We keep road drainage open in desert districts, where wind-blown sand fills the box culverts and men now dig it out by hand. We want a remote-controlled tracked loader that drives in, fills its bucket and carries the sand out while the crew stays outside.

1. Volume is 40 machines a year. Aim for a works cost of 30,000 US dollars each.
2. The maker is a steel fabrication shop. It has no boring mill that takes a welded frame, and no budget for press tools or moulds.
3. The loader must work in culverts 1,200 mm wide and 800 mm high, also with the bucket carried.
4. It carries 250 kg per bucket, and outside it tips over a heap 450 mm high.
5. It travels at 2.5 km/h or more and climbs a 1 in 4 ramp loaded.
6. It backs out of the culvert onto such a ramp, with 50 mm of loose sand lying on it, without grounding its tail.
7. It works four hours without a stop for energy, is ready again eight hours later, and makes no fumes.
8. Air temperature is -10 to 55 °C, with blowing sand and wet floors.
9. Our trailer has a 3.1 m bed and takes 1,400 kg. We lash the front at two points, each pulled with 10 kN forward and 30° down. A dead machine is winched out backwards with 15 kN on one point. All points take our 2 t shackles.
10. From the culvert's mouth the operator must see the sand face and the bucket's edge. If the radio link fails or anyone presses stop, everything stands still.
11. One person takes the bucket off without tools.

---

## What the culvert and the ramp demand

Loaded, the machine weighs about 1,450 kg: 1,200 kg of its own, an estimate, plus 250 kg. A 1 in 4 ramp takes 1,450 × 9.81 × 0.243 = 3.5 kN of pull, before rolling resistance.

The payload's centre can reach 1,279 mm from the arm pivot, so it loads the arms with 2.45 kN × 1.28 m = 3.1 kN·m. With boom and bucket I estimate 4.8 kN·m.

The hardest load on the bucket is scraping backwards with it fully tipped. The tracks' whole rated pull then acts on the edge, 672 mm below the bucket pivot.

## Main choices

| Question | Chosen | Rejected, and why |
|---|---|---|
| Energy | 72 V, 206 Ah battery | An engine makes fumes |
| Tail clearance | Hull swings on the track frames | A rigid hull must stand about 107 mm higher at all times, which costs headroom and stability. A shorter tail leaves under 180 mm for a 370 mm battery |
| Arms and bucket | Hydraulic cylinders | Scraping puts 75 kN on the bucket's actuator; a screw for that costs more than a 70 mm cylinder |
| Track drive | Right-angle reducer, motor lengthwise | In line, 106 mm of shaft and 272 mm of motor, brake and encoder make 378 mm; each side has 282 |
| Pivot bores | Bored first, welded last on a mandrel | Boring the finished boom needs a mill that the shop lacks |

## A battery that is also the counterweight

I assume a mean draw of 3 kW, or 12 kWh in four hours. The pack holds 23 × 3.2 V × 206 Ah = 15.2 kWh.

It weighs 150 kg and sits in the tail, 1,507 mm behind the front idlers. That gives 226 kg·m against 162 kg·m from the payload at full reach. Dead ballast would only use up the trailer's limit.

## Raising the tail without slackening the tracks

With the hull level, the tow eyes leave a departure angle of 9°. The ramp is 14°. The hull therefore turns about the sprocket axis, from 3° tail down to 9° tail up. The drive housings are its trunnions, in bronze bushes in the track frames, so the track's length never changes.

Fully raised, the departure angle is about 20°, and the tail passes about 64 mm above the ramp. The nose then sinks to about 45 mm above level ground.

Two 50 mm cylinders act between cross beam and hull. A full bucket pulls the nose down with 2.45 kN × 1.54 m = 3.8 kN·m. At 160 bar the cylinders pull back with 2 × 20.1 kN × 0.217 m = 8.7 kN·m at the worst end of travel.

## Tracks that push and hold

- **Motor and reducer:** 9.55 N·m through 48:1 gives about 430 N·m at each sprocket after losses. At 126 mm pitch radius both tracks pull 6.8 kN. At 3,000 rpm the speed is 3.0 km/h.
- **Brake:** 16 N·m × 48 / 0.126 m holds 6.1 kN per track.
- **Shaft:** 42CrMo4 in two 30208 taper bearings. At peak torque the reducer's key carries 800 N·m / 19 mm = 42.1 kN, or 156 MPa on 90 × 3 mm.
- **Recoil:** peak torque in reverse puts 2 × 800 / 0.126 = 12.7 kN on the front idler. The spring is preloaded to 32 mm × 424 N/mm = 13.6 kN, so it yields only to a stone, by 20 mm.
- **Wheels:** sealed ball bearings on dead axles, with hardened caps under the seal lips.

## Lifting, tipping and scraping

Two 50 mm cylinders lift the arms. Their least lever is 120 mm, so 160 bar gives 2 × 31.4 kN × 0.12 m = 7.5 kN·m, or about 6.9 after friction, against 4.8.

One 70 mm cylinder tilts the bucket. Its lever is 150 mm in mid-range and 61 mm at both ends. Scraping backwards gives 6.8 kN × 672 / 61 = 75 kN, or 194 bar, under its 210 bar relief; a harder pull opens that valve. The lugs at its base are therefore 20 mm thick, where the other cylinders have 12. The horns at its rod end are 12 mm, tied by a rib and two webs, and bear 37.5 kN / (12 × 24.75 mm) = 126 MPa. The pin in the base lugs is loaded hardest: it bends with up to about 490 MPa when the valve relieves, so it is hardened and must be inspected after the first season. The pin at the rod end takes the same force between thinner horns: 40.4 kN × 14 mm / 1,490 mm³ = 380 MPa. If either broke, a raised bucket would drop its load, and plain shaft steel may yield at about 350 MPa under its hard skin. All ten cylinder pins, of which nine look alike, are therefore of 42CrMo4, quenched and tempered to a yield of 750 MPa before their skin is hardened: 750 / 490 = 1.5. When the machine pushes forward with the bucket fully tipped, two welded stops meet the arms and spare the cylinder.

The bucket hangs on a full-width hook and is held by two 20 mm pins with R-clips.

## Pieces for forty machines a year

| Family | Material | Process | What it asks of the shape |
|---|---|---|---|
| Frames, hull, arms, bucket | S355, mostly plate of 4 to 20 mm | Laser, brake, weld | Flat plates and straight bends; cylinder lugs reamed first, then set in pairs on a pin |
| Housing frames | S235, 6 and 8 mm | Laser, brake, weld | Thick enough for threads |
| Panels, lid | DC01, 3 mm | Laser, brake, powder coat | Straight bends only |
| Sprockets, cutting edge | Wear steel | Laser | Flat, replaceable sprocket |
| Rollers, axles, hubs | C45 | Turn; grind the bearing seats | Seats in line |
| Idlers | Ductile iron | Sand-cast, turn | Dished web, cored bore |
| Pivot pins | Hardened shaft steel; 42CrMo4 for the cylinder pins | Turn, grind | Plain shanks |
| Bushes, thrust washers | Phosphor bronze | Turn | Pressed in, or free to turn |
| Cover gaskets | EPDM foam | Laser | Squeezed from 3 to 2 mm on spacer washers |

The cost aim decides against moulded covers and a purpose-made track. Tracks, motors, reducers, cylinders, pump, valves and most of the electrics are bought.

## Keeping sand out and heat down

A filter fan blows into the hull, so air leaves by every leak. It passes controllers and battery before the drives, and goes out through the oil cooler. At 55 °C I estimate the pack at 59 °C after four hours, 1 K under its limit. That is too little for an estimate: a stronger air flow past the pack must be worked out before release.

## Stopping, seeing, and lines over the joints

The receiver's stop relays and the stop button are wired in series. They drop the contactor and the supply to valves and brakes without software. The brakes then close and the valves centre.

One camera and two lamps sit inside the arms' knees. A second camera looks ahead from under the cross beam, and a third faces the rear. Four hoses leave through grommets in the deck's wall and arch to the boom; cables cross the joints in slack bights.

## Assembly and service

1. Weld and paint the frames, hull, boom, carrier and bucket.
2. Fit wheels and tensioners, then slide the hull between the track frames.
3. Lower in the oil tank, push the drive housings out from inside, and hold the frames with thrust washers and snap rings.
4. Fit reducers, motors and valves from above, and the pump set on its belly plate from below.
5. Pin the cylinders, fit tracks and boom, then the electrics, battery, bucket and covers.

Track tension is set through a covered window in each side plate. A hand hole in the deck reaches the pump's hoses.

## Check against the brief

| Need | Verdict |
|---|---|
| 1. Cost | Not costed. Flat laser-cut parts and bought drives serve it, but quotes must be summed against the 30,000 dollars before release |
| 2. Shop | Met: no welded frame is bored; no press tools or moulds, though the cast idlers need a pattern and core box, whose cost the buyer has yet to agree to |
| 3. Culvert | Met: 1,040 mm wide, about 700 mm high with the bucket carried |
| 4. Load and tipping | Lift met: 6.9 kN·m after friction against 4.8. A level bucket holds 0.11 m³, about 180 kg of dry sand, so 250 kg needs a heaped, wet load. Dry sand misses the need: before release the bucket must grow to 0.11 × 250 / 180 = 0.153 m³ level, in a shape still to be worked out against the culvert's roof, the 450 mm heap, the scraping load and a wet fill of 0.153 × 2,000 = 306 kg. In looser sand a small heap makes up the load: (0.153 + 0.02) × 1,450 = 251 kg. Tipping met: the lip clears 510 mm at 45° |
| 5. Speed, ramp | Met: 3.0 km/h; 6.8 kN against 3.5. Grip on sand to be tested |
| 6. Tail | Met on firm ground with the tail fully raised: 64 mm over the ramp, so about 14 mm over the sand. Tracks that sink in to be tested |
| 7. Energy | Capacity met with a new, warm pack: 15.2 kWh against 12; what cold and ageing take is to be worked out, and mean draw to be tested. Charging at 40 A takes about 5.2 h of the eight, but isn't shown for frost or heat: the cells must not be charged below 0 °C, so the pack needs a heater, and the time it must cool after hot work is to be worked out. No fumes |
| 8. Climate | To be tested; battery heat is the weak spot |
| 9. Transport | Met by estimate: 2.72 m, 1,200 kg, to be weighed. At the hole the tow eye sees 15 kN / (26 × 12 mm) = 48 MPa; the lashing eye sees up to about 164 MPa at its foot; S355 yields at 355. The 26 mm holes take the 16 mm pin of a common 2 t shackle |
| 10. View and stop | View missed: with the bucket flat on the ground no camera sees its edge, and by estimate the whole edge shows only from 45° of forward tilt. Before release a fourth camera must be added, to stand on the carrier and look down over the bucket's back; its height under the culvert's roof, its clearance to the bucket's back, which leans over the carrier while being hooked on, and its cable past the bucket pivot are to be worked out. Stop circuit to be tested |
| 11. Bucket | Met: two hand-drawn pins |

One more trade-off: the cylinders' strokes alone would let the bucket meet the tracks, and the arms their rests. The control board prevents both through stroke sensors, so those limits must be proved on every machine.

The model does not yet contain four changes due before release: it still has the 0.11 m³ bucket, only three cameras, a battery without a heater and the weaker air flow past it.

design.py (build123d, millimetres) builds the pieces and their assembly, and ends with product, the parts list, where each made piece names the folder of its shop programs. Part 1 of 5:

FILE: design.py
"""Remote-controlled tracked culvert loader. x points to the rear, the left side is -y, z is up."""

import math

from build123d import *


SIDES = (-1, 1)  # left, right

# Main axes, as (x, z)
SPROCKET = (-190, 345)
REAR_IDLER = (-20, 153)
FRONT_IDLER = (-1087, 153)
ROLLERS = [(-220 - 185 * k, 93) for k in range(4)]
ARM_PIVOT = (-455, 470)
BUCKET_PIVOT = (-1400, 345)
HEIGHT_RANGE, LIFT_RANGE, TILT_RANGE = [-3, 9], [-10, 50], [-5, 127]  # tail up, arms up, bucket forward: the cylinders' ends and the dump stops

# Rubber track 180 x 72 x 42
TRACK_Y, TRACK_W, TRACK_LINKS = 410, 180, 42
CARCASS, TREAD_H, GUIDE_H = 18, 20, 22
SPROCKET_R, SPROCKET_TIP_R, SPROCKET_TEETH, SPROCKET_T = 117, 135, 11, 20
SPROCKET_CLOCK = 72  # a tooth stands in the middle of the wrap
IDLER_R, ROLLER_R = 115, 55
WHEEL_HALF, WHEEL_GROOVE_HALF, WHEEL_GROOVE_R = 52, 28, 3  # twin treads straddle the guide lugs
ROLLER_SEAT, IDLER_SEAT = 31, 24  # from a wheel's middle to its bearings
ROLLER_BEARING, IDLER_BEARING = (25, 52, 15), (30, 62, 16)  # 6205 and 6206: bore, outside, width
ROLLER_TAP, IDLER_TAP = (12, 26, 32), (16, 26, 33)  # size, tapped, drilled
SEAT_GRIP, CUP_GRIP = 0.015, 0.04  # M7 bores for the wheels' bearings, P7 for the taper cups
AXLE_SHORT = 0.4  # the bolts clamp the inner rings, not the axle
WHEEL_FLOAT = 0.3  # a wheel's shoulders stand back from its axle's, so that the bearings are never clamped against each other
ROLLER_HUB, ROLLER_HUB_D, ROLLER_SEAL = 56, 66, (35, 52, 7)  # a seal with a dust lip outside each bearing, packed with grease
IDLER_HUB, IDLER_HUB_D, IDLER_SEAL = WHEEL_HALF - 2, 80, (40, 62, 7)
LAND_LEAD, LAND_R, SHIELD_GAP = 2.5, 0.6, 1  # a cap's lead-in for the lips, the root of its shield, and the shield's gap to the hub

# Track frames
FRAME_HALF, FRAME_T, SIDE_PLATE_T, COVER_T = 65, 10, 8, 6
FRAME_IN = TRACK_Y - FRAME_HALF - FRAME_T
FRAME_COVER = [(-150, 196), (-290, 196), (-390, 387), (-930, 270)]
BEAM, BEAM_W, BEAM_H, BEAM_WALL = (-1050, 220), 100, 60, 8
REST_T, REST_RISE, REST_SLOPE = 20, 3, 45  # pads that the arms come down on

# Tensioner, measured along its screw from the front idler's axle
TENSION_SLOPE = 8  # near the line of the track's pull on the idler
ANCHOR_AT, ANCHOR_T, ANCHOR_H, ANCHOR_RISE, ANCHOR_DROP, ANCHOR_TAP, ROD_HOLE = 508, 30, 80, 20, 49, (10, 21, 26), 25  # the screw lies above the block's middle, the bolt below the screw
YOKE_HALF, CHEEK_T, BRIDGE_AT, BRIDGE_T = 54, 10, 132, 20
RECOIL, SPRING_WIRE, SPRING_D, SPRING_COILS, SPRING_L, SPRING_FREE = 20, 20, 100, 7.5, 240, 272  # 424 N/mm; its 13.6 kN hold the 12.7 kN of peak torque in reverse
SEAT_T, SEAT_SPIGOT, SLEEVE_D, SLEEVE_WALL = 10, 12, 33.7, 4
SLEEVE_L = SPRING_L - RECOIL - SEAT_SPIGOT
SLIDE_L, SLIDE_H, SLIDE_T, SLIDE_PLAY = 60, 36, 12, 1.2
SLIDE_OUT, SLIDE_FLANGE_D, SLIDE_FLANGE_T = YOKE_HALF + CHEEK_T + SLIDE_T, 54, 8  # the frame plate runs between a cheek and this flange, and takes the side load both ways
M24_NUT_H, JAM_NUT_H, TENSION_ROD_L = 21.5, 12, 465
COVER_PITCH, WINDOW_W, WINDOW_H, WINDOW_RISE = 81, 50, 80, 32  # the spanners go in between the two small bolts of the side plate

# Final drive, measured outward from the reducer's flange
DRIVE_Y, DRIVE_FLANGE_D, DRIVE_FLANGE_T, DRIVE_PILOT, DRIVE_PCD = 282, 215, 16, 160, 190
JOURNAL_D, HOUSING_L = 130, 96
TAPER_T, INNER_TAPER_Z, OUTER_TAPER_Z = 19.75, 18, 63
HUB_Z, HUB_L, HUB_D, HUB_PCD, WASHER_T = 100, 62, 70, 102, 6
SKIRT_Z, SKIRT_D, SKIRT_BORE = 88, 138, JOURNAL_D + 1.4  # the hub runs close round the housing's end, as a labyrinth full of grease
HUB_NUT_Z, CASTLE_H, CASTLE_SLOT_Z, CROWN_D, SPLIT_PIN_D = HUB_Z + HUB_L + WASHER_T, 27, 19, 34, 5  # DIN 935 M24
SPLIT_PIN_Z = HUB_NUT_Z + CASTLE_SLOT_Z + 3
SPROCKET_Z = TRACK_Y - SPROCKET_T / 2 - DRIVE_Y
RING_Z, RING_PILOT, RING_BORE, RING_PCD = 32, 150, 140, 182
SHAFT_END, INNER_KEY_Z, OUTER_KEY_Z = -106, -52, 130.5
THRUST_D, THRUST_T, THRUST_PLAY = 156, 5, 0.5
THRUST_Z = FRAME_IN + FRAME_T + THRUST_PLAY - DRIVE_Y
SNAP_T, SNAP_W = 2.5, 4  # snap ring SW 130
SNAP_GROOVE, GREASE_GROOVE = (THRUST_Z + THRUST_T, 127, 2.7), (44, 126, 5)  # z, diameter, width; the second lies under the bush
GREASE_TAP, GREASE_CROSS = (6, 9), 3.5
GREASE_WAY_R, NIPPLE_Z, NIPPLE_CLOCK = 54, 80, -45  # the nipples point at the gap between sprocket and rear idler
BUSH_WAY, BEARING_WAY = GREASE_WAYS = -12, 12  # degrees from there
BEARING_GREASE_Z, NIPPLE_R, CROSS_PLUG_R = 55, JOURNAL_D / 2 - 0.1, JOURNAL_D / 2 - 0.6
MOTOR_Y, MOTOR_FACE, MOTOR_PCD, MOTOR_L, GEAR_RATIO = 125, 72, 145, 200, 48

# Hull
HULL_IN, HULL_T = 298, 12
HULL_OUT = HULL_IN + HULL_T
FLOOR_Z, FLOOR_T, NOSE_X = 150, 8, -872
FLOOR_TOP = FLOOR_Z + FLOOR_T
BULKHEAD_X, DECK_Z, DECK_T, WALL_X, CROSS_WALL_X = -640, 370, 4, -327, 215
SLOTS_X, SLOT_Z, SLOT_L, SLOT_H = (110, 390), 525, 160, 36  # cable slots
AIR_WINDOW, AIR_WINDOW_W, AIR_WINDOW_H = (385, 425), 250, 80  # fresh air goes round the battery before it meets the drives
DRAIN_D, DRAINS = 20, [(-300, 0), (250, -440), (250, 440)]  # they take one-way plugs
SPILL_X, SPILLS = -845, [(0, 100, 210), (-238, 180, 86), (238, 180, 86)]  # sand falls through the nose's floor: y, length, width
DECK_HOLE, DECK_HOLE_L, DECK_HOLE_W, DECK_RIM = (-500, 0), 180, 160, 24  # a hand hole over the pump's hoses and the cooler
DECK_SCREWS = [(DECK_HOLE[0] + x * (DECK_HOLE_L + DECK_RIM) / 2, y * (DECK_HOLE_W + DECK_RIM) / 2) for x in SIDES for y in (-1, 0, 1)]
TOW_X, LASHING_Y, SHACKLE_HOLE, SHACKLE_R = 610, 282, 26, 26  # eyes for 2 t shackles under the tail's edge and on the cross beam

# Housing
HALF_W, PANEL_T, PANEL_BOTTOM, LID_Z = 500, 3, 153, 567
HOUSING_FRONT, HOUSING_REAR, CORNER, SLANT = -35, 645, 85, 30
TONGUE_X, TONGUE_HALF, TONGUE_CORNER = -340, 340, 40
GASKET_T, LID_GAP, TOP_T, RAIL_T, LID_LIP = 3, 2, 6, 8, 11  # washers in the foam leave the lid and every other cover that gap
RAIL_INSET, SPACERS = PANEL_T + LID_GAP, {6: 12, 8: 14}  # those washers' diameters, by screw
TOP_Z = LID_Z - LID_GAP - TOP_T
SCREW_ROWS = (552, 368, 183)
CORNER_SCREW = 100  # along the corner face
RECESS, RECESS_W, RECESS_H, RECESS_DEEP, RECESS_T = (331, 444), 382, 160, 35, 2
DISPLAY, BUTTON, KEY_SWITCH, SOCKET = (-88, 7), (53, 41), (53, -35), (127, 0)  # in the recess
DATA_PLATE, DATA_PLATE_W, DATA_PLATE_H, DATA_PLATE_T = (321, 300), 180, 112, 1
SERVICE, SERVICE_W, SERVICE_H = (315, 480), 270, 90  # a recess in the right side
STOP_BUTTON, ISOLATOR = (SERVICE[0] - 85, SERVICE[1]), (SERVICE[0] + 85, SERVICE[1])
VENT, VENT_W, VENT_CUT, VENT_T, VENT_DEEP = (380, 318), 204, 177, 9, 24  # the air filter
FAN_D, FAN_T = 172, 51  # it blows inward, so air leaves by every leak
VENT_SCREWS = [(x, z) for x in (-95, 95) for z in (-95, 95)]
ANTENNA = (55, 440)  # along the right rear corner face, and z: it stands free toward the operator
REAR_CAMERA_Z = 518
DRIVE_CAMERA, GUARD_W, GUARD_H, GUARD_L, GUARD_T = (-1046, 163), 140, 54, 38, 5  # it looks ahead under the carried bucket
BEACON, BEACON_Y, BEACON_LEAN = (-358, 540), 137, 28

# Boom, about its pivot
ARM_IN, ARM_T = 216, 20
ARM_Y = ARM_IN + ARM_T / 2
ARM_TIP = (BUCKET_PIVOT[0] - ARM_PIVOT[0], BUCKET_PIVOT[1] - ARM_PIVOT[1])
ARM_TIP_R = 55
ARM_OUTLINE = [(0, 0, 90), (-459, 190, 20), (-687, 150, 20), (*ARM_TIP, ARM_TIP_R), (-620, -105, -120), (-285, -146, -150)]
TUBE_D, TUBE_WALL, KNEE_TUBE = 90, 10, (-440, 78)
ROOT_PIN, ROOT_BOSS_D, ROOT_BOSS_BORE, ROOT_BOSS_HALF, ROOT_BUSH_D, ROOT_BUSH_L = 35, 65, 40, 294, 45, 30
TIP_PIN, TIP_BOSS_D, TIP_BOSS_L, TIP_BUSH_D, TIP_BUSH_L, BUSH_FLANGE = 30, 70, 46, 38, 20, 3
PIN_PLAY, BUSH_GRIP, BUSH_CLOSES = 0.25, 0.08, 0.1  # play comes off the pins, and a bush is bored larger by what pressing takes
TILT_BASE = (-430, 185)
LIFT_LEVER, LIFT_LEVER_ANGLE = 139, 160
GUSSET_SLOPE, GUSSET_T = 11, 8
COUPLER, COUPLER_YS = (-475, 202), (150, 190)
LAMP, LAMP_Y, CAMERA_Y, LAMP_STUD, LAMP_STUD_L = (-520, 150), 180, 120, 12, 22  # inside the knees, from where they see over the bucket
HOSE_GUIDE, HOSE_Y, HOSE_SLOPE, GUIDE_SLOT = (-280, 140), 197, 22, (48, 26)

# Cylinders with 30 mm rods, and bushed and greased eyes for 25 mm pins, their strokes made to order
BORE, TILT_BORE, BARREL_WALL = 50, 70, 5
CYLINDER_PIN, EYE_W, EYE_R, LUG_T, LUG_R = 25, 30, 25, 12, 27
LUG_PLAY = 0.25  # off the pins, as each pair of lugs is welded in a jig
LUG_Y = EYE_W / 2 + 0.5 + LUG_T / 2
TILT_LUG_T, SADDLE_WAY, SADDLE_RIM, SADDLE_BACK = 20, 25, 14, (55, -5, 35)  # the tilt lugs sit on half of the knee tube, behind the cylinder's barrel
TILT_LUG_Y = LUG_Y + (TILT_LUG_T - LUG_T) / 2
LIFT_Y, LIFT_BASE, LIFT_CLOSED, LIFT_STROKE = 150, (-810, 226), 345, 140
HEIGHT_Y, HEIGHT_BASE, HEIGHT_EYE, HEIGHT_CLOSED, HEIGHT_STROKE = 48, (-968, 272), (-690, 194), 275, 70
TILT_CLOSED, TILT_STROKE, TILT_BLOCK, BASE_BLOCK = 460, 280, 230, 60  # the dump stops meet with 4 of the stroke left
PORT_Y, PORT_L, BLOCK_L = 16, 30, 50
PORT_RISE, TILT_PORT_RISE = 50, 100  # from a barrel's axis to its hose tails and its steel pipe
SENSOR_AT, SENSOR_PAD, SENSOR_STUD, SENSOR_D, SENSOR_H = 59, 10, 8, 20, 24
PROBE_D, PROBE_OVER, PROBE_BORE, PROBE_END_GAP = 7, 65, 10, 5  # a stroke probe is longer than the stroke by its dead ends, and runs in the bored rod
PROBE_FOOT_D, PROBE_FOOT_L, PROBE_LEAD, LEAD_WAY = 16, 10, 3, 4  # its foot is sealed in the barrel's base, and its lead goes across to the sensor's head

# Carrier and bucket, about the bucket pivot and square to the bucket's back
BUCKET_LEAN, BUCKET_HALF, BUCKET_SIDE_T, SHELL_T = 6, 520, 6, 5
BACK_X, BACK_TOP, BACK_BOTTOM, BACK_NOTCH = -120, 260, -105, 25
HEEL_L, HEEL_ANGLE, FLOOR_L, FLOOR_ANGLE, EDGE_W, EDGE_T = 100, 15, 500, 26, 130, 12
HOOK_TOP, HOOK_SLOPE, HOOK_W = 184, 40, 45
CLAW_YS, CLAW_AT, CLAW_L, CLAW_BEND = (268, 318), 74, 42, 40  # two tongues of the hook turn down behind the carrier's lip
CARRIER_HALF, CARRIER_T, CARRIER_FOOT, CARRIER_LIP = 300, 8, -75, 66
FLARE, FLARE_W, FLARE_PLAY, FLARE_ZS = 30, 60, 1, (-50, 170)  # side guides that centre the bucket on the carrier
STOP_T, STOP_L = 20, 50
BRACE_Z, BRACE_W, BRACE_H, BRACE_WALL, LEDGE_GAP = 170, 40, 60, 4, 4  # the tube that stiffens the bucket's back
TILT_EYE = (75, 131)  # the lever is 150 in the middle of the range and 61 at both its ends
WEB_GAP, WEB_LAND = 2, 10  # from a web to its lock pin, and behind the web for an 8 mm fillet weld
CLIP_WAY, CLIP_WAY_H, SNIPE = (-26, 10), 14, 12  # a web's notch for the R-clip, from the lock pin, and the corners that clear the carrier's bend
FORK_Y = TIP_BOSS_L / 2 + BUSH_FLANGE + 1 + LUG_T / 2
LOCK_X, LOCK_Y, LOCK_D, RIB_Z, RIB_T = -58, 165, 20, 70, 20
KEEPER_T, KEEPER_BITE, KEEPER_W, KEEPER_PITCH = 6, 6, 28, 44
ROOT_KEEPER_T, ROOT_KEEPER_CLOCK = 4, 55  # thin and flush, as the track passes it when the tail is up

# Power pack and electrics
BATTERY_X, BATTERY_L, BATTERY_W, BATTERY_H = 420, 370, 540, 342
BATTERY_BOLTS = [(x, y) for x in (-150, 150) for y in (-220, 220)]
FUSE, CONVERTER_FUSE = (-28, 100), (-4, 232)
TANK_X, TANK_L, TANK_W, TANK_H, TANK_T = -22, 440, 500, 118, 3
TANK_STEP = 77  # low at the front, under the reducers
TANK_SCREWS = [(x, y) for x in (-190, 190) for y in (-264, 264)]
FILTER_X, FILLER_X, TANK_DRAIN_X, SUCTION_Z, OIL_SENSOR_Y, TANK_BOSS_H, TANK_PORT = -130, 62, 170, 28, 120, 18, 30
PICKUP_D, PICKUP_WALL, PICKUP_L = 33.7, 2.6, TANK_L / 2 - TANK_T  # its mouth lies mid-tank, under oil on any slope to 30 degrees
HAND_HOLE, HAND_COVER_D, HAND_PCD, HAND_RING_T, HAND_COVER_T, HAND_GASKET_T, HAND_GAP = 80, 116, 98, 8, 4, 2, 1.6
BELLY_Z, PUMP_FOOT = FLOOR_Z - LID_GAP - FLOOR_T, 87
PUMP, PUMP_FACE_Y, SAE_A_PILOT, SAE_A_BOLTS = (-460, BELLY_Z + FLOOR_T + PUMP_FOOT), 50, 82.55, 106.4
BELLY, BELLY_L, BELLY_W, BELLY_RIM = (-457, 44), 182, 488, 30  # the pump set hangs in this opening of the floor, and its hoses follow it down
BELLY_SCREWS = [(BELLY[0] + side * (BELLY_L + BELLY_RIM) / 2, BELLY[1] + y) for side in SIDES for y in range(-228, 229, 114)]
PUMP_FEET = [(x, y) for x in (-60, 60) for y in (130, 250)]
COOLER_Z, CORE_W, CORE_H = 292, 160, 114
COOLER_SCREWS = [(y, z) for y in (-98, 98) for z in (-38, 50)]
VALVE_Z, VALVE_T = 480, 55
VALVE_SCREWS = [(y, z) for y in (-170, 170) for z in (-38, 38)]
VALVE_PORTS, VALVE_PORT_Z, VALVE_PT_Y = (50, 80, 110, 140), -25, 42
MANIFOLD_Z, MANIFOLD_T, MANIFOLD_IN, MANIFOLD_OUT, MANIFOLD_SCREW_Y, MANIFOLD_SLOT = 400, 28, (16, 48), (32, 64, 104, 196), 150, 30
TILT_GROMMETS, SPARE_GROMMETS = [(-45, 510), (-80, 510)], [(HOSE_Y, 505), (HOSE_Y, 538)]
BEACON_GROMMETS, LIGHT_GROMMET = [(-BEACON_Y, 495), (BEACON_Y, 495)], (-HOSE_Y, 520)
NOSE_GROMMETS = [(side * 262, MANIFOLD_Z) for side in SIDES]
WALL_GROMMETS, GROMMET_D = [*TILT_GROMMETS, *SPARE_GROMMETS, *BEACON_GROMMETS, LIGHT_GROMMET, *NOSE_GROMMETS], 25
BAY_PLATE, BAY_PLATE_T = [(208, 174, 6), (626, 174, 6), (626, 524, 6), (535, 524, 6), (535, 366, 15), (208, 366, 6)], 12
BAY_Y, BAY_SCREWS = HULL_OUT + BAY_PLATE_T, [(x, z) for x in (260, 425, 590) for z in (205, 335)]
CONTROLLERS_X, CONTROLLER_Z, CONTROLLER_T = (290, 425, 560), 270, 70
CONTROLLER_SCREWS = [(x, z) for x in (-55, 55) for z in (-82, 82)]
BUSBAR_Z, BUSBAR_T, POST_H, TERMINAL_CAP_D = (50, 10), 3, 6, 20
CONTACTOR, CONTACTOR_SCREWS = (570, 470), [(0, -42), (0, 42)]
BOX, BOX_W, BOX_H, BOX_T, BOX_WALL = (372, 270), 280, 160, 45, 3
BOX_SCREWS = [(x, z) for x in (-150, 150) for z in (-55, 55)]
BOX_LID_SCREWS = [(x, z) for x in (-133, 133) for z in (-73, 73)]
GLANDS_X, GLAND_Z = [26 * (k - 4.5) for k in range(10)], 20  # room for a slotted gland socket
BOARD_W, BOARD_H, BOARD_T, BOARD_AT, BOARD_Z = 254, 100, 1.6, (0, -10), 13
BOARD_HOLES = [(x, y) for x in (-122, 0, 122) for y in (-45, 29)]
PLUG_COLUMNS, PLUG_PITCH, PLUG_SETBACK = (5, 2, 1, 2, 1, 3, 2, 4, 3, 4), 3, 8.9  # Micro-Fit 3.0 headers, J1 to J10
PLUGS_X = [max(x, 12.5 - BOARD_W / 2) for x in GLANDS_X]
CONVERTER, CONVERTER_SCREWS = (580, 265), [(0, -78), (0, 78)]
RECEIVER, RECEIVER_SCREWS = (585, 455), [(0, -58), (0, 58)]
DISPLAY_SCREWS = [(x, y) for x in (-78, 78) for y in (-46, 46)]
SOCKET_SCREWS, CAMERA_SCREWS, CAMERA_HOLE = [(-24, 0), (24, 0)], [(-40, 0), (40, 0)], 14


# Geometry


def polar(at, length, angle):
    return (at[0] + length * math.cos(math.radians(angle)), at[1] + length * math.sin(math.radians(angle)))


def shifted(at, by, turn=0):
    return polar(polar(at, by[0], turn), by[1], turn + 90)


def heading(a, b):
    return math.degrees(math.atan2(b[1] - a[1], b[0] - a[0]))


def circle_of(diameter, count, start=0):
    return [polar((0, 0), diameter / 2, start + 360 * k / count) for k in range(count)]


def slant_x(z):
    """The housing's slanted front edge at a height."""
    return HOUSING_FRONT + (LID_Z + PANEL_T - z) * math.tan(math.radians(SLANT))


def tangents(discs):
    """Start, end and heading of the straight from each disc (x, y, r) to the next, anticlockwise."""
    runs = []
    for a, b in zip(discs, discs[1:] + discs[:1]):
        way = heading(a, b) + math.degrees(math.asin((a[2] - b[2]) / math.dist(a[:2], b[:2])))
        runs.append((polar(a, a[2], way - 90), polar(b, b[2], way - 90), way))
    return runs


def wrapped(*discs):
    """The outline drawn taut round discs (x, y, r), anticlockwise: a negative r is a hollow, none a corner."""
    discs = [(*disc, 0)[:3] for disc in discs]
    runs, edges = tangents(discs), []
    for disc, (_, arrives, way_in), (leaves, end, way_out) in zip(discs, runs[-1:] + runs, runs):
        if disc[2]:
            sweep = (way_out - way_in) % 360 if disc[2] > 0 else -((way_in - way_out) % 360)
            edges.append(Edge.make_three_point_arc(arrives, polar(disc, disc[2], way_in + sweep / 2 - 90), leaves))
        edges.append(Edge.make_line(leaves, end))
    return Face(Wire(edges))


def bend_angle(before, at, after):
    return (heading(at, after) - heading(before, at) + 180) % 360 - 180


def outline(*points):
    """A polygon (x, y) whose corners with a third number are rounded to that radius."""
    if sum(a[0] * b[1] - a[1] * b[0] for a, b in zip(points, points[1:] + points[:1])) < 0:
        points = points[::-1]
    discs = []
    for before, at, after in zip(points[-1:] + points, points, points[1:] + points[:1]):
        turn = bend_angle(before, at, after)
        radius = math.copysign((*at, 0)[2], turn)
        discs.append((*polar(at, radius / math.cos(math.radians(turn / 2)), heading(before, at) + turn / 2 + 90), radius))
    return wrapped(*discs)


def rounded(at, width, height, radius):
    return outline(*[(at[0] + x * width / 2, at[1] + y * height / 2, radius) for x, y in ((-1, -1), (1, -1), (1, 1), (-1, 1))])


def both_sides(*points):
    """An outline that is symmetric about the x axis, from the points of one half."""
    return outline(*points, *[(p[0], -p[1], *p[2:]) for p in points[::-1]])


def folded(points, thickness, radius):
    """The section of a sheet that lies to the left of a line of points, with bends of that inner radius."""
    right, left = [points[0]], [polar(points[0], thickness, heading(*points[:2]) + 90)]
    for before, at, after in zip(points, points[1:], points[2:]):
        turn = bend_angle(before, at, after)
        right.append((*at, radius + thickness * (turn > 0)))
        left.append((*polar(at, thickness / math.cos(math.radians(turn / 2)), heading(before, at) + turn / 2 + 90), radius + thickness * (turn < 0)))
    return outline(*right, points[-1], polar(points[-1], thickness, heading(*points[-2:]) + 90), *left[::-1])


def turned(*points):
    """Half the section of a round piece, from corners (diameter, z); a third number chamfers the corner."""
    flat, corners = [(p[0] / 2, p[1]) for p in points], []
    for point, before, at, after in zip(points, flat[-1:] + flat, flat, flat[1:] + flat[:1]):
        corners += [polar(at, point[2], heading(at, to)) for to in (before, after)] if len(point) > 2 else [at]
    return Plane.XZ * outline(*corners)


def mirrored_ends(*points):
    """The corners of a round piece whose two ends are alike, from those of one end."""
    return (*points, *[(p[0], -p[1], *p[2:]) for p in points[::-1]])


PITCH = {3: 0.5, 4: 0.7, 5: 0.8, 6: 1, 8: 1.25, 10: 1.5, 12: 1.75, 16: 2}  # ISO metric coarse
CLEAR = {3: 3.4, 4: 4.5, 5: 5.5, 6: 6.6, 8: 9, 10: 11, 12: 13.5, 16: 17.5}
CORE = {6: 5, 8: 6.8, 10: 8.5, 12: 10.2, 16: 14}
NUTS = {8: (13, 6.8), 10: (16, 8.4), 12: (18, 10.8), 24: (36, M24_NUT_H)}  # ISO 4032: across flats, high
BELOW, ABOVE = (Align.CENTER, Align.CENTER, Align.MAX), (Align.CENTER, Align.CENTER, Align.MIN)


def tapped_end(z, size, deep, drilled):
    """The corners of a tapped hole in the end face at z, from the drill's point to the mouth."""
    return [(0, z - drilled - 0.18 * CORE[size]), (CORE[size], z - drilled), (CORE[size], z - deep), (size, z - deep), (size, z)]


def tapped_hole(size, deep, drilled):
    """What drill and tap take out below z = 0."""
    with BuildPart() as hole:
        revolve(turned(*tapped_end(0, size, deep, drilled), (0, 0)), Axis.Z)
    return hole.part


# Places


def across(y, at=(0, 0), turn=0):
    """For a plate or a transverse piece: its x and y lie along the machine's x and z."""
    return Location((at[0], y, at[1]), (90, 0, 0)) * Rot(0, 0, turn)


def outward(side, at, y, turn=0):
    """For a piece whose z points out of that side of the machine."""
    return Location((at[0], side * y, at[1]), (-90 * side, 0, 0)) * Rot(0, 0, -side * turn)


def lengthwise(way, x, y=0, z=0):
    """For a piece whose z points to the rear (1) or the front (-1), with its y up."""
    return Plane((x, y, z), x_dir=(0, way, 0), z_dir=(way, 0, 0)).location


def radial(angle, radius, z):
    """For a piece whose z points away from the z axis."""
    return Rot(0, 0, angle) * lengthwise(1, radius, 0, z)


def upright(at, y):
    """For a piece on the right side, with its z outward and its y up."""
    return outward(1, at, y, 180)


FLIP = Rot(180, 0, 0)
LIFT_EYE = polar(ARM_PIVOT, LIFT_LEVER, LIFT_LEVER_ANGLE)
CORNER_START = (HOUSING_REAR - CORNER, -HALF_W)
SIDE_SCREWS = [(-6, SCREW_ROWS[0]), (271, SCREW_ROWS[0]), *[(541, z) for z in SCREW_ROWS], (378, SCREW_ROWS[2]), (214, SCREW_ROWS[2]), (104, SCREW_ROWS[1])]
REAR_SCREWS = [(y, z) for y in (-396, -198, 0, 198, 396) for z in SCREW_ROWS[::2]]
LID_SCREWS = [(x, side * y) for side in SIDES for x, y in ((-12, 478), (275, 478), (541, 478), (621, 397), (623, 132), (-12, 324), (-312, 105), (-290, 324))]
DATA_PLATE_RIVETS = [(x * (DATA_PLATE_W / 2 - 7), z * (DATA_PLATE_H / 2 - 7)) for x in SIDES for z in SIDES]
ANCHOR_BOLT = shifted(FRONT_IDLER, (ANCHOR_AT, -ANCHOR_DROP), TENSION_SLOPE)
COVER_BOLTS, WINDOW = [shifted(ANCHOR_BOLT, (-COVER_PITCH, 0)), ANCHOR_BOLT], shifted(ANCHOR_BOLT, (-COVER_PITCH / 2, WINDOW_RISE))
HAND_SCREWS, LIGHT_WAYS = circle_of(HAND_PCD, 6), circle_of(10, 3, 150)
DRIVE_SCREWS, RING_SCREWS, HUB_SCREWS, MOTOR_SCREWS = circle_of(DRIVE_PCD, 8, 22.5), circle_of(RING_PCD, 6), circle_of(HUB_PCD, 6, 30), circle_of(MOTOR_PCD, 4, 45)
HEEL = polar((BACK_X, BACK_BOTTOM), HEEL_L, 180 + HEEL_ANGLE)
LIP = polar(HEEL, FLOOR_L, 180 - FLOOR_ANGLE)


def on_corner(side, along, z):
    """For a piece whose z points out of a rear corner face, with its y up."""
    x, y = polar(CORNER_START, along, 45)
    return Plane((x, -side * y, z), x_dir=(-side, 1, 0), z_dir=(1, side, 0)).location


def corner_screws(side):
    return [on_corner(side, CORNER_SCREW, z) for z in SCREW_ROWS]


def keeper_screws(pin):
    """About the pin's axis; the keeper lies on the +x side."""
    return [(pin / 2 - KEEPER_BITE + KEEPER_W / 2, side * KEEPER_PITCH / 2) for side in SIDES]


# Undercarriage


def frame_holes():
    """The axle holes and the idler's slot, which both plates of a track frame have."""
    with BuildSketch() as holes:
        with Locations(*ROLLERS):
            Circle(CLEAR[12] / 2)
        with Locations(REAR_IDLER):
            Circle(CLEAR[16] / 2)
        with Locations(Location(polar(FRONT_IDLER, RECOIL, TENSION_SLOPE), TENSION_SLOPE)):
            RectangleRounded(SLIDE_L + 70, SLIDE_H + SLIDE_PLAY, 5)
    return holes.sketch


def make_frame_plate():
    with BuildPart() as plate:
        extrude(wrapped((*REAR_IDLER, 103), (*SPROCKET, 108), (*FRONT_IDLER, 103)), FRAME_T / 2, both=True)
        extrude(frame_holes(), FRAME_T, both=True, mode=Mode.SUBTRACT)
        with Locations(SPROCKET):
            Hole(RING_PILOT / 2 + 0.3)
            with Locations(*RING_SCREWS):
                Hole(CLEAR[10] / 2)
    return plate.part


def make_side_plate():
    with BuildPart() as plate:
        extrude(wrapped((-130, 116, 60), (*REAR_IDLER, 55), (*SPROCKET, -142), (-405, 364, 35), (*FRONT_IDLER, 97)), SIDE_PLATE_T / 2, both=True)
        extrude(frame_holes(), SIDE_PLATE_T, both=True, mode=Mode.SUBTRACT)
        with BuildSketch():
            with Locations(WINDOW):
                RectangleRounded(WINDOW_W, WINDOW_H, 10)
            for at, size in zip(COVER_BOLTS, (10, CLEAR[10])):
                with Locations(at):
                    Circle(size / 2)
        extrude(amount=SIDE_PLATE_T, both=True, mode=Mode.SUBTRACT)
    return plate.part


def make_tension_cover():
    with BuildPart() as cover:
        top = [(*shifted(WINDOW, (side * WINDOW_W / 2, WINDOW_H / 2 - 4)), 12) for side in SIDES[::-1]]
        extrude(wrapped(*[(*at, 15) for at in COVER_BOLTS], *top), PANEL_T / 2, both=True)
        with Locations(*COVER_BOLTS):
            Hole(CLEAR[10] / 2)
    return cover.part


def make_frame_cover():
    with BuildPart() as cover:
        extrude(folded(FRAME_COVER, COVER_T, 15), FRAME_HALF, both=True)
    return cover.part


def make_cross_beam():
    with BuildPart() as beam:
        with BuildSketch():
            RectangleRounded(BEAM_W, BEAM_H, 2 * BEAM_WALL)
            RectangleRounded(BEAM_W - 2 * BEAM_WALL, BEAM_H - 2 * BEAM_WALL, BEAM_WALL, mode=Mode.SUBTRACT)
        extrude(amount=FRAME_IN, both=True)
        with Locations(Location((0, -BEAM_H / 2, 0), (90, 0, 0))):
            Hole(7 / 2, BEAM_WALL + 2)  # drain
    return beam.part


def make_arm_rest():  # a saddle on the beam's upper front corner, about that corner's centre
    corner, leg = 2 * BEAM_WALL, 20
    face = polar((0, 0), corner + REST_RISE + BEAM_WALL / 2, 90 + REST_SLOPE)
    with BuildPart() as rest:
        with BuildSketch():
            add(outline((*polar(face, leg, REST_SLOPE), 3), (*polar(face, -leg, REST_SLOPE), 3), (-corner - 12, -leg), (-corner, -leg), (-corner, corner, corner), (leg, corner), (leg, corner + 12)))
        extrude(amount=REST_T / 2, both=True)
    return rest.part


def make_beam_lug():
    rear, top = BEAM[0] + BEAM_W / 2 - HEIGHT_BASE[0], BEAM[1] + BEAM_H / 2 - HEIGHT_BASE[1]
    with BuildPart() as lug:
        extrude(wrapped((rear, top - 48), (rear + 14, top - 48), (0, 0, LUG_R), (rear - 50, top + 12), (rear - 50, top), (rear - 6, top - 6, -6)), LUG_T / 2, both=True)
        Hole(CYLINDER_PIN / 2)
    return lug.part


def make_lashing_eye():  # its foot lies on the y axis
    with BuildPart() as eye:
        extrude(wrapped((0, -38), (0, 38), (-SHACKLE_R - 4, 0, SHACKLE_R)), LUG_T / 2, both=True)
        with Locations((-SHACKLE_R - 4, 0)):
            Hole(SHACKLE_HOLE / 2)
    return eye.part


def make_camera_guard():  # the camera stands on z = 0, between its cheeks
    half, top = GUARD_W / 2 + GUARD_T, BEAM[1] - BEAM_H / 2 - DRIVE_CAMERA[1]
    with BuildPart() as guard:
        extrude(Plane.XZ.offset(-top) * folded([(-half, GUARD_L), (-half, -GUARD_T), (half, -GUARD_T), (half, GUARD_L)], GUARD_T, 8), GUARD_H)
        Hole(CAMERA_HOLE / 2)
        with Locations(*CAMERA_SCREWS):
            Hole(CLEAR[4] / 2)
    return guard.part


def make_anchor_block():
    with BuildPart() as block:
        Box(ANCHOR_T, ANCHOR_H, 2 * FRAME_HALF)
        with Locations(lengthwise(1, 0, ANCHOR_RISE)):
            Hole(ROD_HOLE / 2)
        with Locations((0, ANCHOR_RISE - ANCHOR_DROP, FRAME_HALF)):
            add(tapped_hole(*ANCHOR_TAP), mode=Mode.SUBTRACT)
    return block.part


def make_trunnion_ring():
    plate = FRAME_IN - DRIVE_Y
    with BuildPart() as ring:
        revolve(turned((RING_BORE, RING_Z, 1), (206, RING_Z, 1), (206, plate, 1), (RING_PILOT, plate), (RING_PILOT, plate + FRAME_T, 1), (RING_BORE, plate + FRAME_T, 0.5)), Axis.Z)
        with Locations(*RING_SCREWS):
            Cylinder(10 / 2, 200, mode=Mode.SUBTRACT)
    return ring.part


def make_trunnion_bush():
    face, end = HULL_OUT + 0.5 - DRIVE_Y, FRAME_IN + FRAME_T - DRIVE_Y
    bore, seat = JOURNAL_D + 0.15, RING_BORE + 0.1
    with BuildPart() as bush:
        revolve(turned((bore, face, 1), (156, face, 0.5), (156, RING_Z), (seat, RING_Z), (seat, end, 1), (bore, end, 0.5)), Axis.Z)
    return bush.part


def make_thrust_washer():  # behind a snap ring, it holds the track frame on its trunnion
    with BuildPart() as washer:
        revolve(turned((JOURNAL_D + 0.15, 0, 0.5), (THRUST_D, 0, 0.5), (THRUST_D, THRUST_T, 0.5), (JOURNAL_D + 0.15, THRUST_T, 0.5)), Axis.Z)
    return washer.part


ROLLER_GROOVE_D, ROLLER_SEAT_R = 62, 0.8


def circles(piece, diameter):
    return piece.edges().filter_by(GeomType.CIRCLE).filter_by(lambda edge: abs(2 * edge.radius - diameter) < 0.01)


def make_roller():
    seat, shoulder = ROLLER_BEARING[1] - SEAT_GRIP, ROLLER_SEAT - WHEEL_FLOAT
    with BuildPart() as roller:
        revolve(turned(*mirrored_ends((46, shoulder), (seat, shoulder), (seat, ROLLER_HUB, 1), (ROLLER_HUB_D, ROLLER_HUB, 0.5), (ROLLER_HUB_D, WHEEL_HALF, 2),
                                      (2 * ROLLER_R, WHEEL_HALF, 2), (2 * ROLLER_R, WHEEL_GROOVE_HALF), (ROLLER_GROOVE_D, WHEEL_GROOVE_HALF))), Axis.Z)
        fillet(circles(roller, ROLLER_GROOVE_D), WHEEL_GROOVE_R)
        fillet(circles(roller, seat).sort_by(lambda edge: abs(edge.arc_center.Z))[:2], ROLLER_SEAT_R)
    return roller.part


def dead_axle(bearing, seat, half, tap):
    bore, end = bearing[0], half - AXLE_SHORT
    with BuildPart() as axle:
        revolve(turned(*mirrored_ends(*tapped_end(end, *tap), (bore, end, 1), (bore, seat), (bore + 6, seat, 0.5))), Axis.Z)
    return axle.part


def make_roller_axle():
    return dead_axle(ROLLER_BEARING, ROLLER_SEAT, FRAME_HALF, ROLLER_TAP)


def wheel_cap(bearing, seat, seal, hub, hub_d, end):
    """It clamps the bearing's inner ring, runs in the seal with a hardened land, and shields it."""
    bore, face, land, shield = bearing[0] + 0.1, seat + bearing[2], seal[0], hub + SHIELD_GAP
    with BuildPart() as cap:
        revolve(turned((bore, face, 0.5), (land - 3, face), (land, face + LAND_LEAD), (land, shield), (hub_d - 2, shield, 0.5), (hub_d - 2, end, 1), (bore, end, 0.5)), Axis.Z)
        fillet(circles(cap, land).sort_by(Axis.Z)[-1], LAND_R)
    return cap.part


def make_roller_cap():
    return wheel_cap(ROLLER_BEARING, ROLLER_SEAT, ROLLER_SEAL, ROLLER_HUB, ROLLER_HUB_D, FRAME_HALF)


IDLER_DISH = [(IDLER_HUB_D, IDLER_HUB), (84, 14, 4), (144, 16, 4), (152, 38, 3), (196, 40, 3), (202, WHEEL_HALF)]  # as cast
IDLER_GROOVE_D = 172


def make_idler():
    seat, shoulder = IDLER_BEARING[1] - SEAT_GRIP, IDLER_SEAT - WHEEL_FLOAT
    with BuildPart() as idler:
        revolve(turned(*mirrored_ends((55, shoulder), (seat, shoulder), (seat, IDLER_HUB, 1), *IDLER_DISH, (2 * IDLER_R, WHEEL_HALF, 2), (2 * IDLER_R, WHEEL_GROOVE_HALF), (IDLER_GROOVE_D, WHEEL_GROOVE_HALF))), Axis.Z)
        fillet(circles(idler, IDLER_GROOVE_D), WHEEL_GROOVE_R)
    return idler.part


def make_idler_axle():
    return dead_axle(IDLER_BEARING, IDLER_SEAT, YOKE_HALF, IDLER_TAP)


def make_idler_cap():
    return wheel_cap(IDLER_BEARING, IDLER_SEAT, IDLER_SEAL, IDLER_HUB, IDLER_HUB_D, YOKE_HALF)


def make_idler_spacer():
    with BuildPart() as spacer:
        revolve(turned((17, YOKE_HALF, 0.5), (48, YOKE_HALF, 0.5), (48, FRAME_HALF, 0.5), (17, FRAME_HALF, 0.5)), Axis.Z)
    return spacer.part


def make_yoke_cheek():
    end, half = BRIDGE_AT + BRIDGE_T + 8, SPRING_D / 2 + 6
    with BuildPart() as cheek:
        extrude(wrapped((0, 0, 34), (end - 5, 5 - half, 5), (end - 5, half - 5, 5)), CHEEK_T / 2, both=True)
        Hole(CLEAR[16] / 2)
    return cheek.part


def make_yoke_bridge():
    with BuildPart() as bridge:
        Box(2 * YOKE_HALF, SPRING_D, BRIDGE_T, align=ABOVE)
        Hole(ROD_HOLE / 2)
    return bridge.part


SLIDE_HOLE = 16.5


def make_slide_block():
    with BuildPart() as block:
        with BuildSketch():
            RectangleRounded(SLIDE_L, SLIDE_H, 6)
            Circle(SLIDE_HOLE / 2, mode=Mode.SUBTRACT)
        extrude(amount=SLIDE_T / 2, both=True)
    return block.part


def make_slide_flange():
    with BuildPart() as flange:
        Cylinder(SLIDE_FLANGE_D / 2, SLIDE_FLANGE_T, align=ABOVE)
        Hole(SLIDE_HOLE / 2)
    return flange.part


def make_recoil_spring():
    with BuildPart() as spring:
        Cylinder(SPRING_D / 2, SPRING_L, align=ABOVE)
        Hole(SPRING_D / 2 - SPRING_WIRE)
    return spring.part


def make_spring_seat():  # its spigot centres the spring
    spigot = SPRING_D - 2 * SPRING_WIRE - 2
    with BuildPart() as seat:
        revolve(turned((ROD_HOLE, -SEAT_SPIGOT, 0.5), (spigot, -SEAT_SPIGOT, 2), (spigot, 0), (SPRING_D - 2, 0, 0.5), (SPRING_D - 2, SEAT_T, 1), (ROD_HOLE, SEAT_T, 0.5)), Axis.Z)
    return seat.part


def make_recoil_sleeve():  # it ends the recoil before the spring is solid
    with BuildPart() as sleeve:
        Cylinder(SLEEVE_D / 2, SLEEVE_L)
        Hole(SLEEVE_D / 2 - SLEEVE_WALL)
    return sleeve.part


# Final drive


GREASE_OUT_Z = GREASE_GROOVE[0] + GREASE_GROOVE[2] / 2
GREASE_WAY_L, NIPPLE_TAP, CROSS_TAP, CROSS_L = HOUSING_L - GREASE_GROOVE[0] + 2, (6, 7, 10), (6, 8, 10), 32
GREASE_MOUTHS = [polar((0, 0), GREASE_WAY_R, way) for way in GREASE_WAYS]


def grease_way(way):
    """From a nipple along a plugged hole, to the groove under the bush or to the room between the bearings."""
    with BuildPart() as holes:
        with Locations(radial(0, NIPPLE_R, NIPPLE_Z)):
            add(tapped_hole(*NIPPLE_TAP))
        with Locations((GREASE_WAY_R, 0, HOUSING_L)):
            add(tapped_hole(*GREASE_TAP, GREASE_WAY_L))
        if way == BUSH_WAY:
            with Locations(radial(0, GREASE_WAY_R, GREASE_OUT_Z)):
                Cylinder(GREASE_CROSS / 2, NIPPLE_R, align=ABOVE)
        else:
            with Locations(radial(0, NIPPLE_R, BEARING_GREASE_Z)):
                add(tapped_hole(*CROSS_TAP))
                Cylinder(GREASE_CROSS / 2, CROSS_L, align=BELOW)
    return holes.part


def make_drive_housing():
    shoulder, journal, seat = INNER_TAPER_Z + TAPER_T, JOURNAL_D - 0.2, 80 - CUP_GRIP
    grooves = [corner for z, floor, width in (GREASE_GROOVE, SNAP_GROOVE) for corner in ((journal, z), (floor, z), (floor, z + width), (journal, z + width))]
    with BuildPart() as housing:
        revolve(turned((DRIVE_PILOT, 0, 0.5), (DRIVE_FLANGE_D, 0, 1), (DRIVE_FLANGE_D, DRIVE_FLANGE_T, 1), (journal, DRIVE_FLANGE_T), *grooves, (journal, HOUSING_L, 2),
                       (seat, HOUSING_L, 1), (seat, OUTER_TAPER_Z), (70, OUTER_TAPER_Z), (70, shoulder), (seat, shoulder), (seat, 5, 1), (DRIVE_PILOT, 5)), Axis.Z)  # seats for 30208
        with Locations(*DRIVE_SCREWS):
            Hole(CLEAR[12] / 2)
        for way in GREASE_WAYS:
            add(grease_way(way), rotation=(0, 0, way), mode=Mode.SUBTRACT)
    return housing.part


REDUCER_SEAT, TAPER_SEAT, SEAL_D = 37.98, 40.03, 60  # g6 in the reducer, n6 in the bearings
REDUCER_KEYWAY, SPROCKET_KEYWAY = (INNER_KEY_Z, 100, 10, 38 / 2 - 5), (OUTER_KEY_Z, 56, 12, 40 / 2 - 5)  # DIN 6885: middle, length, width, floor
SHAFT_KEYWAYS = {1: [REDUCER_KEYWAY, SPROCKET_KEYWAY], -1: [SPROCKET_KEYWAY]}  # on the +x and the -x side
SHAFT_THREADS = [(40, 1.5, 5, INNER_TAPER_Z), (24, 3, HUB_Z + HUB_L + 4, HUB_NUT_Z + CASTLE_H + 3)]  # size, pitch, from, to


def make_sprocket_shaft():
    (_, _, nut_from, nut_to), (_, _, tip_from, tip_to) = SHAFT_THREADS
    collar, hub_end = OUTER_TAPER_Z + TAPER_T, HUB_Z + HUB_L - 1
    with BuildPart() as shaft:
        revolve(turned((0, SHAFT_END + 4.5), (5.2, SHAFT_END), (REDUCER_SEAT, SHAFT_END, 1), (REDUCER_SEAT, nut_from), (40, nut_from, 0.4), (40, nut_to), (37.6, nut_to), (37.6, nut_to + 4),
                       (TAPER_SEAT, nut_to + 4), (TAPER_SEAT, collar), (SEAL_D, collar, 1), (SEAL_D, HUB_Z, 1), (39.96, HUB_Z), (39.96, hub_end, 1), (20, hub_end), (20, tip_from), (24, tip_from), (24, tip_to, 2), (0, tip_to)), Axis.Z)
        for side, keyways in SHAFT_KEYWAYS.items():
            for middle, length, width, floor in keyways:
                with BuildSketch(Plane.YZ.offset(side * floor)):
                    with Locations((0, middle)):
                        SlotOverall(length, width, rotation=90)
                extrude(amount=side * 10, mode=Mode.SUBTRACT)
        with Locations(radial(0, 0, SPLIT_PIN_Z)):
            Hole(SPLIT_PIN_D / 2)
    return shaft.part


HUB_KEYWAY = (12, 23.3)  # DIN 6885: width, and from the axis


def make_sprocket_hub():
    with BuildPart() as hub:
        revolve(turned((40, HUB_Z, 1), (SKIRT_BORE, HUB_Z), (SKIRT_BORE, SKIRT_Z, 0.5), (SKIRT_D, SKIRT_Z, 1), (SKIRT_D, SPROCKET_Z, 1), (HUB_D, SPROCKET_Z), (HUB_D, HUB_Z + HUB_L, 2),
                       (40, HUB_Z + HUB_L, 1)), Axis.Z)
        Box(2 * HUB_KEYWAY[1], HUB_KEYWAY[0], 400, mode=Mode.SUBTRACT)
        with Locations(*HUB_SCREWS):
            Cylinder(10 / 2, 400, mode=Mode.SUBTRACT)
    return hub.part


def make_sprocket():
    tooth = outline((SPROCKET_R - 6, -15), (SPROCKET_TIP_R, -6, 5), (SPROCKET_TIP_R, 6, 5), (SPROCKET_R - 6, 15))
    with BuildPart() as sprocket:
        with BuildSketch():
            Circle(SPROCKET_R)
            with PolarLocations(0, SPROCKET_TEETH):
                add(tooth)
            Circle(HUB_D / 2 + 0.2, mode=Mode.SUBTRACT)
        extrude(amount=SPROCKET_T)
        with Locations(*[(*at, SPROCKET_T) for at in HUB_SCREWS]):
            CounterSinkHole(10.5 / 2, 22.4 / 2, counter_sink_angle=90)  # ISO 10642 M10
    return sprocket.part


def make_hub_washer():
    with BuildPart() as washer:
        Cylinder(54 / 2, WASHER_T, align=ABOVE)
        Hole(25 / 2)
    return washer.part


# Hull

RAIL_IN = HALF_W - RAIL_INSET - RAIL_T
REAR_IN = HOUSING_REAR - RAIL_INSET - RAIL_T


def housing_corner(inset):
    """The two corners of the right rear chamfer in plan, that far inside the panels' outer faces."""
    cut = inset * math.tan(math.radians(22.5))
    return (HOUSING_REAR - CORNER - cut, HALF_W - inset), (HOUSING_REAR - inset, HALF_W - CORNER - cut)

def make_floor():
    wing, (side, rear) = slant_x(PANEL_BOTTOM) - 1, housing_corner(PANEL_T + 0.5)
    with BuildPart() as floor:
        extrude(both_sides((NOSE_X - 8, HULL_OUT, 8), (wing, HULL_OUT, 8), (wing, side[1]), (*side, 8), rear), FLOOR_T)
        with Locations(*[shifted((BATTERY_X, 0), at) for at in BATTERY_BOLTS]):
            Hole(CLEAR[12] / 2)
        with Locations(*BELLY_SCREWS, *[shifted((TANK_X, 0), at) for at in TANK_SCREWS]):
            Hole(8 / 2)
        with Locations(*DRAINS):
            Hole(DRAIN_D / 2)
        with Locations((TANK_X + TANK_DRAIN_X, 0)):
            Hole(56 / 2)  # round the tank's drain boss and its weld
        with BuildSketch():
            with Locations(BELLY):
                RectangleRounded(BELLY_L, BELLY_W, 12)
            for y, length, width in SPILLS:
                with Locations((SPILL_X + length / 2, y)):
                    RectangleRounded(length, width, 20)
        extrude(amount=FLOOR_T, mode=Mode.SUBTRACT)
    return floor.part


def foam_gasket(face, openings, screws, size):
    """Each screw's hole holds a spacer washer."""
    with BuildPart() as gasket:
        extrude(face, GASKET_T)
        for opening in openings:
            extrude(opening, GASKET_T, mode=Mode.SUBTRACT)
        with Locations(*screws):
            Hole(SPACERS[size] / 2)
    return gasket.part


def make_belly_plate():
    with BuildPart() as plate:
        extrude(rounded(BELLY, BELLY_L + 2 * BELLY_RIM, BELLY_W + BELLY_RIM, 15), FLOOR_T)
        with Locations(*BELLY_SCREWS):
            Hole(CLEAR[8] / 2)
        with Locations(*[shifted((PUMP[0], 0), at) for at in PUMP_FEET]):
            Hole(CLEAR[10] / 2)
    return plate.part


def make_belly_gasket():
    return foam_gasket(rounded(BELLY, BELLY_L + 2 * BELLY_RIM, BELLY_W + BELLY_RIM, 15), [rounded(BELLY, BELLY_L, BELLY_W, 12)], BELLY_SCREWS, 8)


def make_hull_side():
    with BuildPart() as side:
        extrude(outline((NOSE_X, FLOOR_TOP), (REAR_IN, FLOOR_TOP), (REAR_IN, TOP_Z), (TONGUE_X - 10, TOP_Z), (-470, 538, 10), (-580, 398, 40), (-660, 385, 40), (NOSE_X, 260, 10)), HULL_T / 2, both=True)
        with Locations(SPROCKET):
            Hole(JOURNAL_D / 2 + 0.1)
            with Locations(*DRIVE_SCREWS):
                Hole(12 / 2)
        with Locations(ARM_PIVOT):
            Hole(ROOT_PIN / 2)
            with Locations(Rot(0, 0, ROOT_KEEPER_CLOCK)), Locations(*keeper_screws(ROOT_PIN)):
                Hole(6 / 2)
        with Locations(*BAY_SCREWS):
            Hole(CLEAR[6] / 2)
        with BuildSketch():
            with Locations(*[(x, SLOT_Z) for x in SLOTS_X]):
                SlotOverall(SLOT_L, SLOT_H)
            with Locations(AIR_WINDOW):
                RectangleRounded(AIR_WINDOW_W, AIR_WINDOW_H, 25)
        extrude(amount=HULL_T, both=True, mode=Mode.SUBTRACT)
    return side.part


def make_nose_plate():
    half = [(HULL_IN, 0), (HULL_IN, 92), (112, 92, 6), (88, 20, 10)]
    with BuildPart() as plate:
        extrude(outline(*half, *[(-p[0], *p[1:]) for p in half[::-1]]), HULL_T)
    return plate.part


def make_bulkhead():
    with BuildPart() as bulkhead:
        Box(2 * HULL_IN, DECK_Z - DECK_T - FLOOR_TOP, HULL_T, align=(Align.CENTER, Align.MIN, Align.MIN))
        with BuildSketch():
            with Locations((0, COOLER_Z - FLOOR_TOP)):
                with Locations(*COOLER_SCREWS):
                    Circle(CLEAR[8] / 2)
                RectangleRounded(CORE_W + 2, CORE_H + 4, 6)  # all the air leaves here, through the cooler
        extrude(amount=HULL_T, mode=Mode.SUBTRACT)
    return bulkhead.part


def make_deck():
    under = DECK_Z - DECK_T
    with BuildPart() as deck:
        extrude(Plane.XZ * folded([(BULKHEAD_X + 4, under), (WALL_X + DECK_T, under), (WALL_X + DECK_T, TOP_Z)], DECK_T, 2 * DECK_T), HULL_IN, both=True)
        with BuildSketch(Plane.YZ.offset(WALL_X)):
            with Locations(*WALL_GROMMETS):
                Circle(GROMMET_D / 2)
            with Locations((0, MANIFOLD_Z)):
                SlotCenterToCenter(2 * MANIFOLD_IN[-1], MANIFOLD_SLOT)  # round the feed hoses' nuts
            with Locations(*[(side * MANIFOLD_SCREW_Y, MANIFOLD_Z) for side in SIDES]):
                Circle(CLEAR[8] / 2)
        extrude(amount=DECK_T, mode=Mode.SUBTRACT)
        with BuildSketch(Plane.XY.offset(under)):
            add(rounded(DECK_HOLE, DECK_HOLE_L, DECK_HOLE_W, 20))
            with Locations(*DECK_SCREWS):
                Circle(6 / 2)
        extrude(amount=DECK_T, mode=Mode.SUBTRACT)
    return deck.part


def deck_cover_outline():
    return rounded(DECK_HOLE, DECK_HOLE_L + 2 * DECK_RIM, DECK_HOLE_W + 2 * DECK_RIM, DECK_RIM / 2)


def make_deck_cover():  # it slides out forward under the hoses
    with BuildPart() as cover:
        extrude(deck_cover_outline(), DECK_T)
        with Locations(*DECK_SCREWS):
            Hole(CLEAR[6] / 2)
    return cover.part


def make_deck_gasket():
    return foam_gasket(deck_cover_outline(), [rounded(DECK_HOLE, DECK_HOLE_L, DECK_HOLE_W, 20)], DECK_SCREWS, 6)


def make_cross_wall():
    with BuildPart() as wall:
        Box(2 * HULL_IN, VALVE_Z + 58 - FLOOR_TOP, FLOOR_T, align=(Align.CENTER, Align.MIN, Align.MIN))
        with BuildSketch():
            with Locations(*[(y, VALVE_Z + z - FLOOR_TOP) for y, z in VALVE_SCREWS]):
                Circle(8 / 2)
            with Locations((0, 180)), GridLocations(270, 0, 2, 1):
                RectangleRounded(210, 110, 30)
        extrude(amount=FLOOR_T, mode=Mode.SUBTRACT)
    return wall.part


def make_lift_bracket():  # a rib from the nose to the bulkhead
    nose, wall, floor = NOSE_X + HULL_T - LIFT_BASE[0], BULKHEAD_X - LIFT_BASE[0], FLOOR_TOP - LIFT_BASE[1]
    with BuildPart() as bracket:
        extrude(wrapped((nose, floor + 12), (nose + 12, floor), (wall - 12, floor), (wall, floor + 12), (wall, 132), (wall - 16, 132), (46, 20, -12), (0, 0, LUG_R + 2), (nose, LUG_R - 3)), LUG_T / 2, both=True)
        Hole(CYLINDER_PIN / 2)
        with Locations((HEIGHT_EYE[0] - LIFT_BASE[0], HEIGHT_EYE[1] - LIFT_BASE[1])):
            Hole(44 / 2)  # the height cylinder's pin comes out here
    return bracket.part


def make_height_bracket():
    wall, floor = BULKHEAD_X - HEIGHT_EYE[0], FLOOR_TOP - HEIGHT_EYE[1]
    with BuildPart() as bracket:
        extrude(wrapped((-34, floor), (wall - 12, floor), (wall, floor + 12), (wall, LUG_R + 2), (0, 0, LUG_R)), LUG_T / 2, both=True)
        Hole(CYLINDER_PIN / 2)
    return bracket.part


def make_tow_eye():  # a skid under a hull side
    with BuildPart() as eye:
        extrude(wrapped((-180, 0), (-180, -8), (0, -SHACKLE_R, SHACKLE_R), (SHACKLE_R, 0)), HULL_T / 2, both=True)
        with Locations((0, -SHACKLE_R)):
            Hole(SHACKLE_HOLE / 2)
    return eye.part


WING_L = (TOP_Z - FLOOR_TOP - DECK_T * math.sin(math.radians(SLANT))) / math.cos(math.radians(SLANT))


def make_wing_wall():
    with BuildPart() as wall:
        Box(RAIL_IN - HULL_OUT, WING_L, DECK_T, align=(Align.CENTER, Align.MIN, Align.MIN))
    return wall.part


def side_sheet(inset, thickness, bottom, top, corner_length):
    """A sheet that runs along the left side and round its rear corner, with the slanted front edge."""
    bend = housing_corner(inset)[0]
    bend = (bend[0], -bend[1])
    with BuildPart() as sheet:
        extrude(Pos(0, 0, bottom) * folded([(HOUSING_FRONT - 10, bend[1]), bend, polar(bend, corner_length, 45)], thickness, thickness), top - bottom)
        extrude(Plane.XZ * outline((slant_x(0), 0), (slant_x(600), 600), (-100, 600), (-100, 0)), HALF_W + 1, both=True, mode=Mode.SUBTRACT)
    return sheet.part


RAIL_CORNER = housing_corner(RAIL_INSET + RAIL_T)  # side and rear frames meet at their inner edges, and the vee between them is welded tight
RAIL_CORNER_L, REAR_HALF = math.dist(*RAIL_CORNER) + RAIL_T * math.tan(math.radians(22.5)), RAIL_CORNER[1][1]
RAIL_TOP, SILL_Z, LINTEL_Z, JAMB_X = TOP_Z + TOP_T, 205, 532, 528
REAR_WINDOW = ((0, 370), 2 * HULL_IN - 50, 330, 20)


def side_window():
    return outline((slant_x(SILL_Z) + 45, SILL_Z, 15), (JAMB_X, SILL_Z, 5), (JAMB_X, LINTEL_Z, 5), (slant_x(LINTEL_Z) + 45, LINTEL_Z, 15))


def make_left_side_frame():
    with BuildPart() as frame:
        add(side_sheet(RAIL_INSET, RAIL_T, FLOOR_TOP, RAIL_TOP, RAIL_CORNER_L))
        extrude(Plane.XZ * side_window(), HALF_W, mode=Mode.SUBTRACT)
        with Locations(*[outward(-1, at, HALF_W) for at in SIDE_SCREWS], *corner_screws(-1)):
            Hole(8 / 2, RAIL_INSET + RAIL_T + 2)
    return frame.part


def make_right_side_frame():
    with BuildPart() as frame:
        add(make_left_side_frame())
        mirror(about=Plane.XZ, mode=Mode.REPLACE)
        with Locations(on_corner(1, *ANTENNA)):
            Hole(42 / 2, RAIL_INSET + RAIL_T + 2)  # the antenna's nut comes off with the panel
    return frame.part


def make_rear_frame():
    with BuildPart() as frame:
        with BuildSketch():
            with Locations((0, FLOOR_TOP)):
                Rectangle(2 * REAR_HALF, RAIL_TOP - FLOOR_TOP, align=(Align.CENTER, Align.MIN))
            add(rounded(*REAR_WINDOW), mode=Mode.SUBTRACT)
            with Locations(*REAR_SCREWS):
                Circle(8 / 2, mode=Mode.SUBTRACT)
        extrude(amount=RAIL_T)
    return frame.part


def lid_outline(inset, front):
    side, rear = housing_corner(inset)
    tongue = TONGUE_HALF - front / 2
    return both_sides((TONGUE_X + front / 2, tongue - TONGUE_CORNER), (TONGUE_X + TONGUE_CORNER + front / 2, tongue), (HOUSING_FRONT + front, tongue, 6), (HOUSING_FRONT + front, side[1], 3), (*side, 5), (*rear, 3))


def hatch():
    """The opening that battery, tank and drives go in by."""
    return both_sides((WALL_X + 32, HULL_IN - 12, 20), (REAR_IN - 24, HULL_IN - 12, 20))


def top_ring(thickness):
    with BuildPart() as ring:
        extrude(lid_outline(RAIL_INSET + RAIL_T, LID_LIP), thickness)
        extrude(hatch(), thickness, mode=Mode.SUBTRACT)
        for side in SIDES:  # over the bays
            extrude(outline(*[(x, side * y, 10) for x, y in ((30, HULL_OUT + 6), (610, HULL_OUT + 6), (610, 382), (530, 462), (30, 462))]), thickness, mode=Mode.SUBTRACT)
    return ring.part


def make_top_frame():
    with BuildPart() as frame:
        add(top_ring(TOP_T))
        with Locations(*LID_SCREWS):
            Hole(6 / 2)
    return frame.part


TAB_W, TAB_BACK = 50, (WALL_X - BEACON[0]) / math.cos(math.radians(BEACON_LEAN))
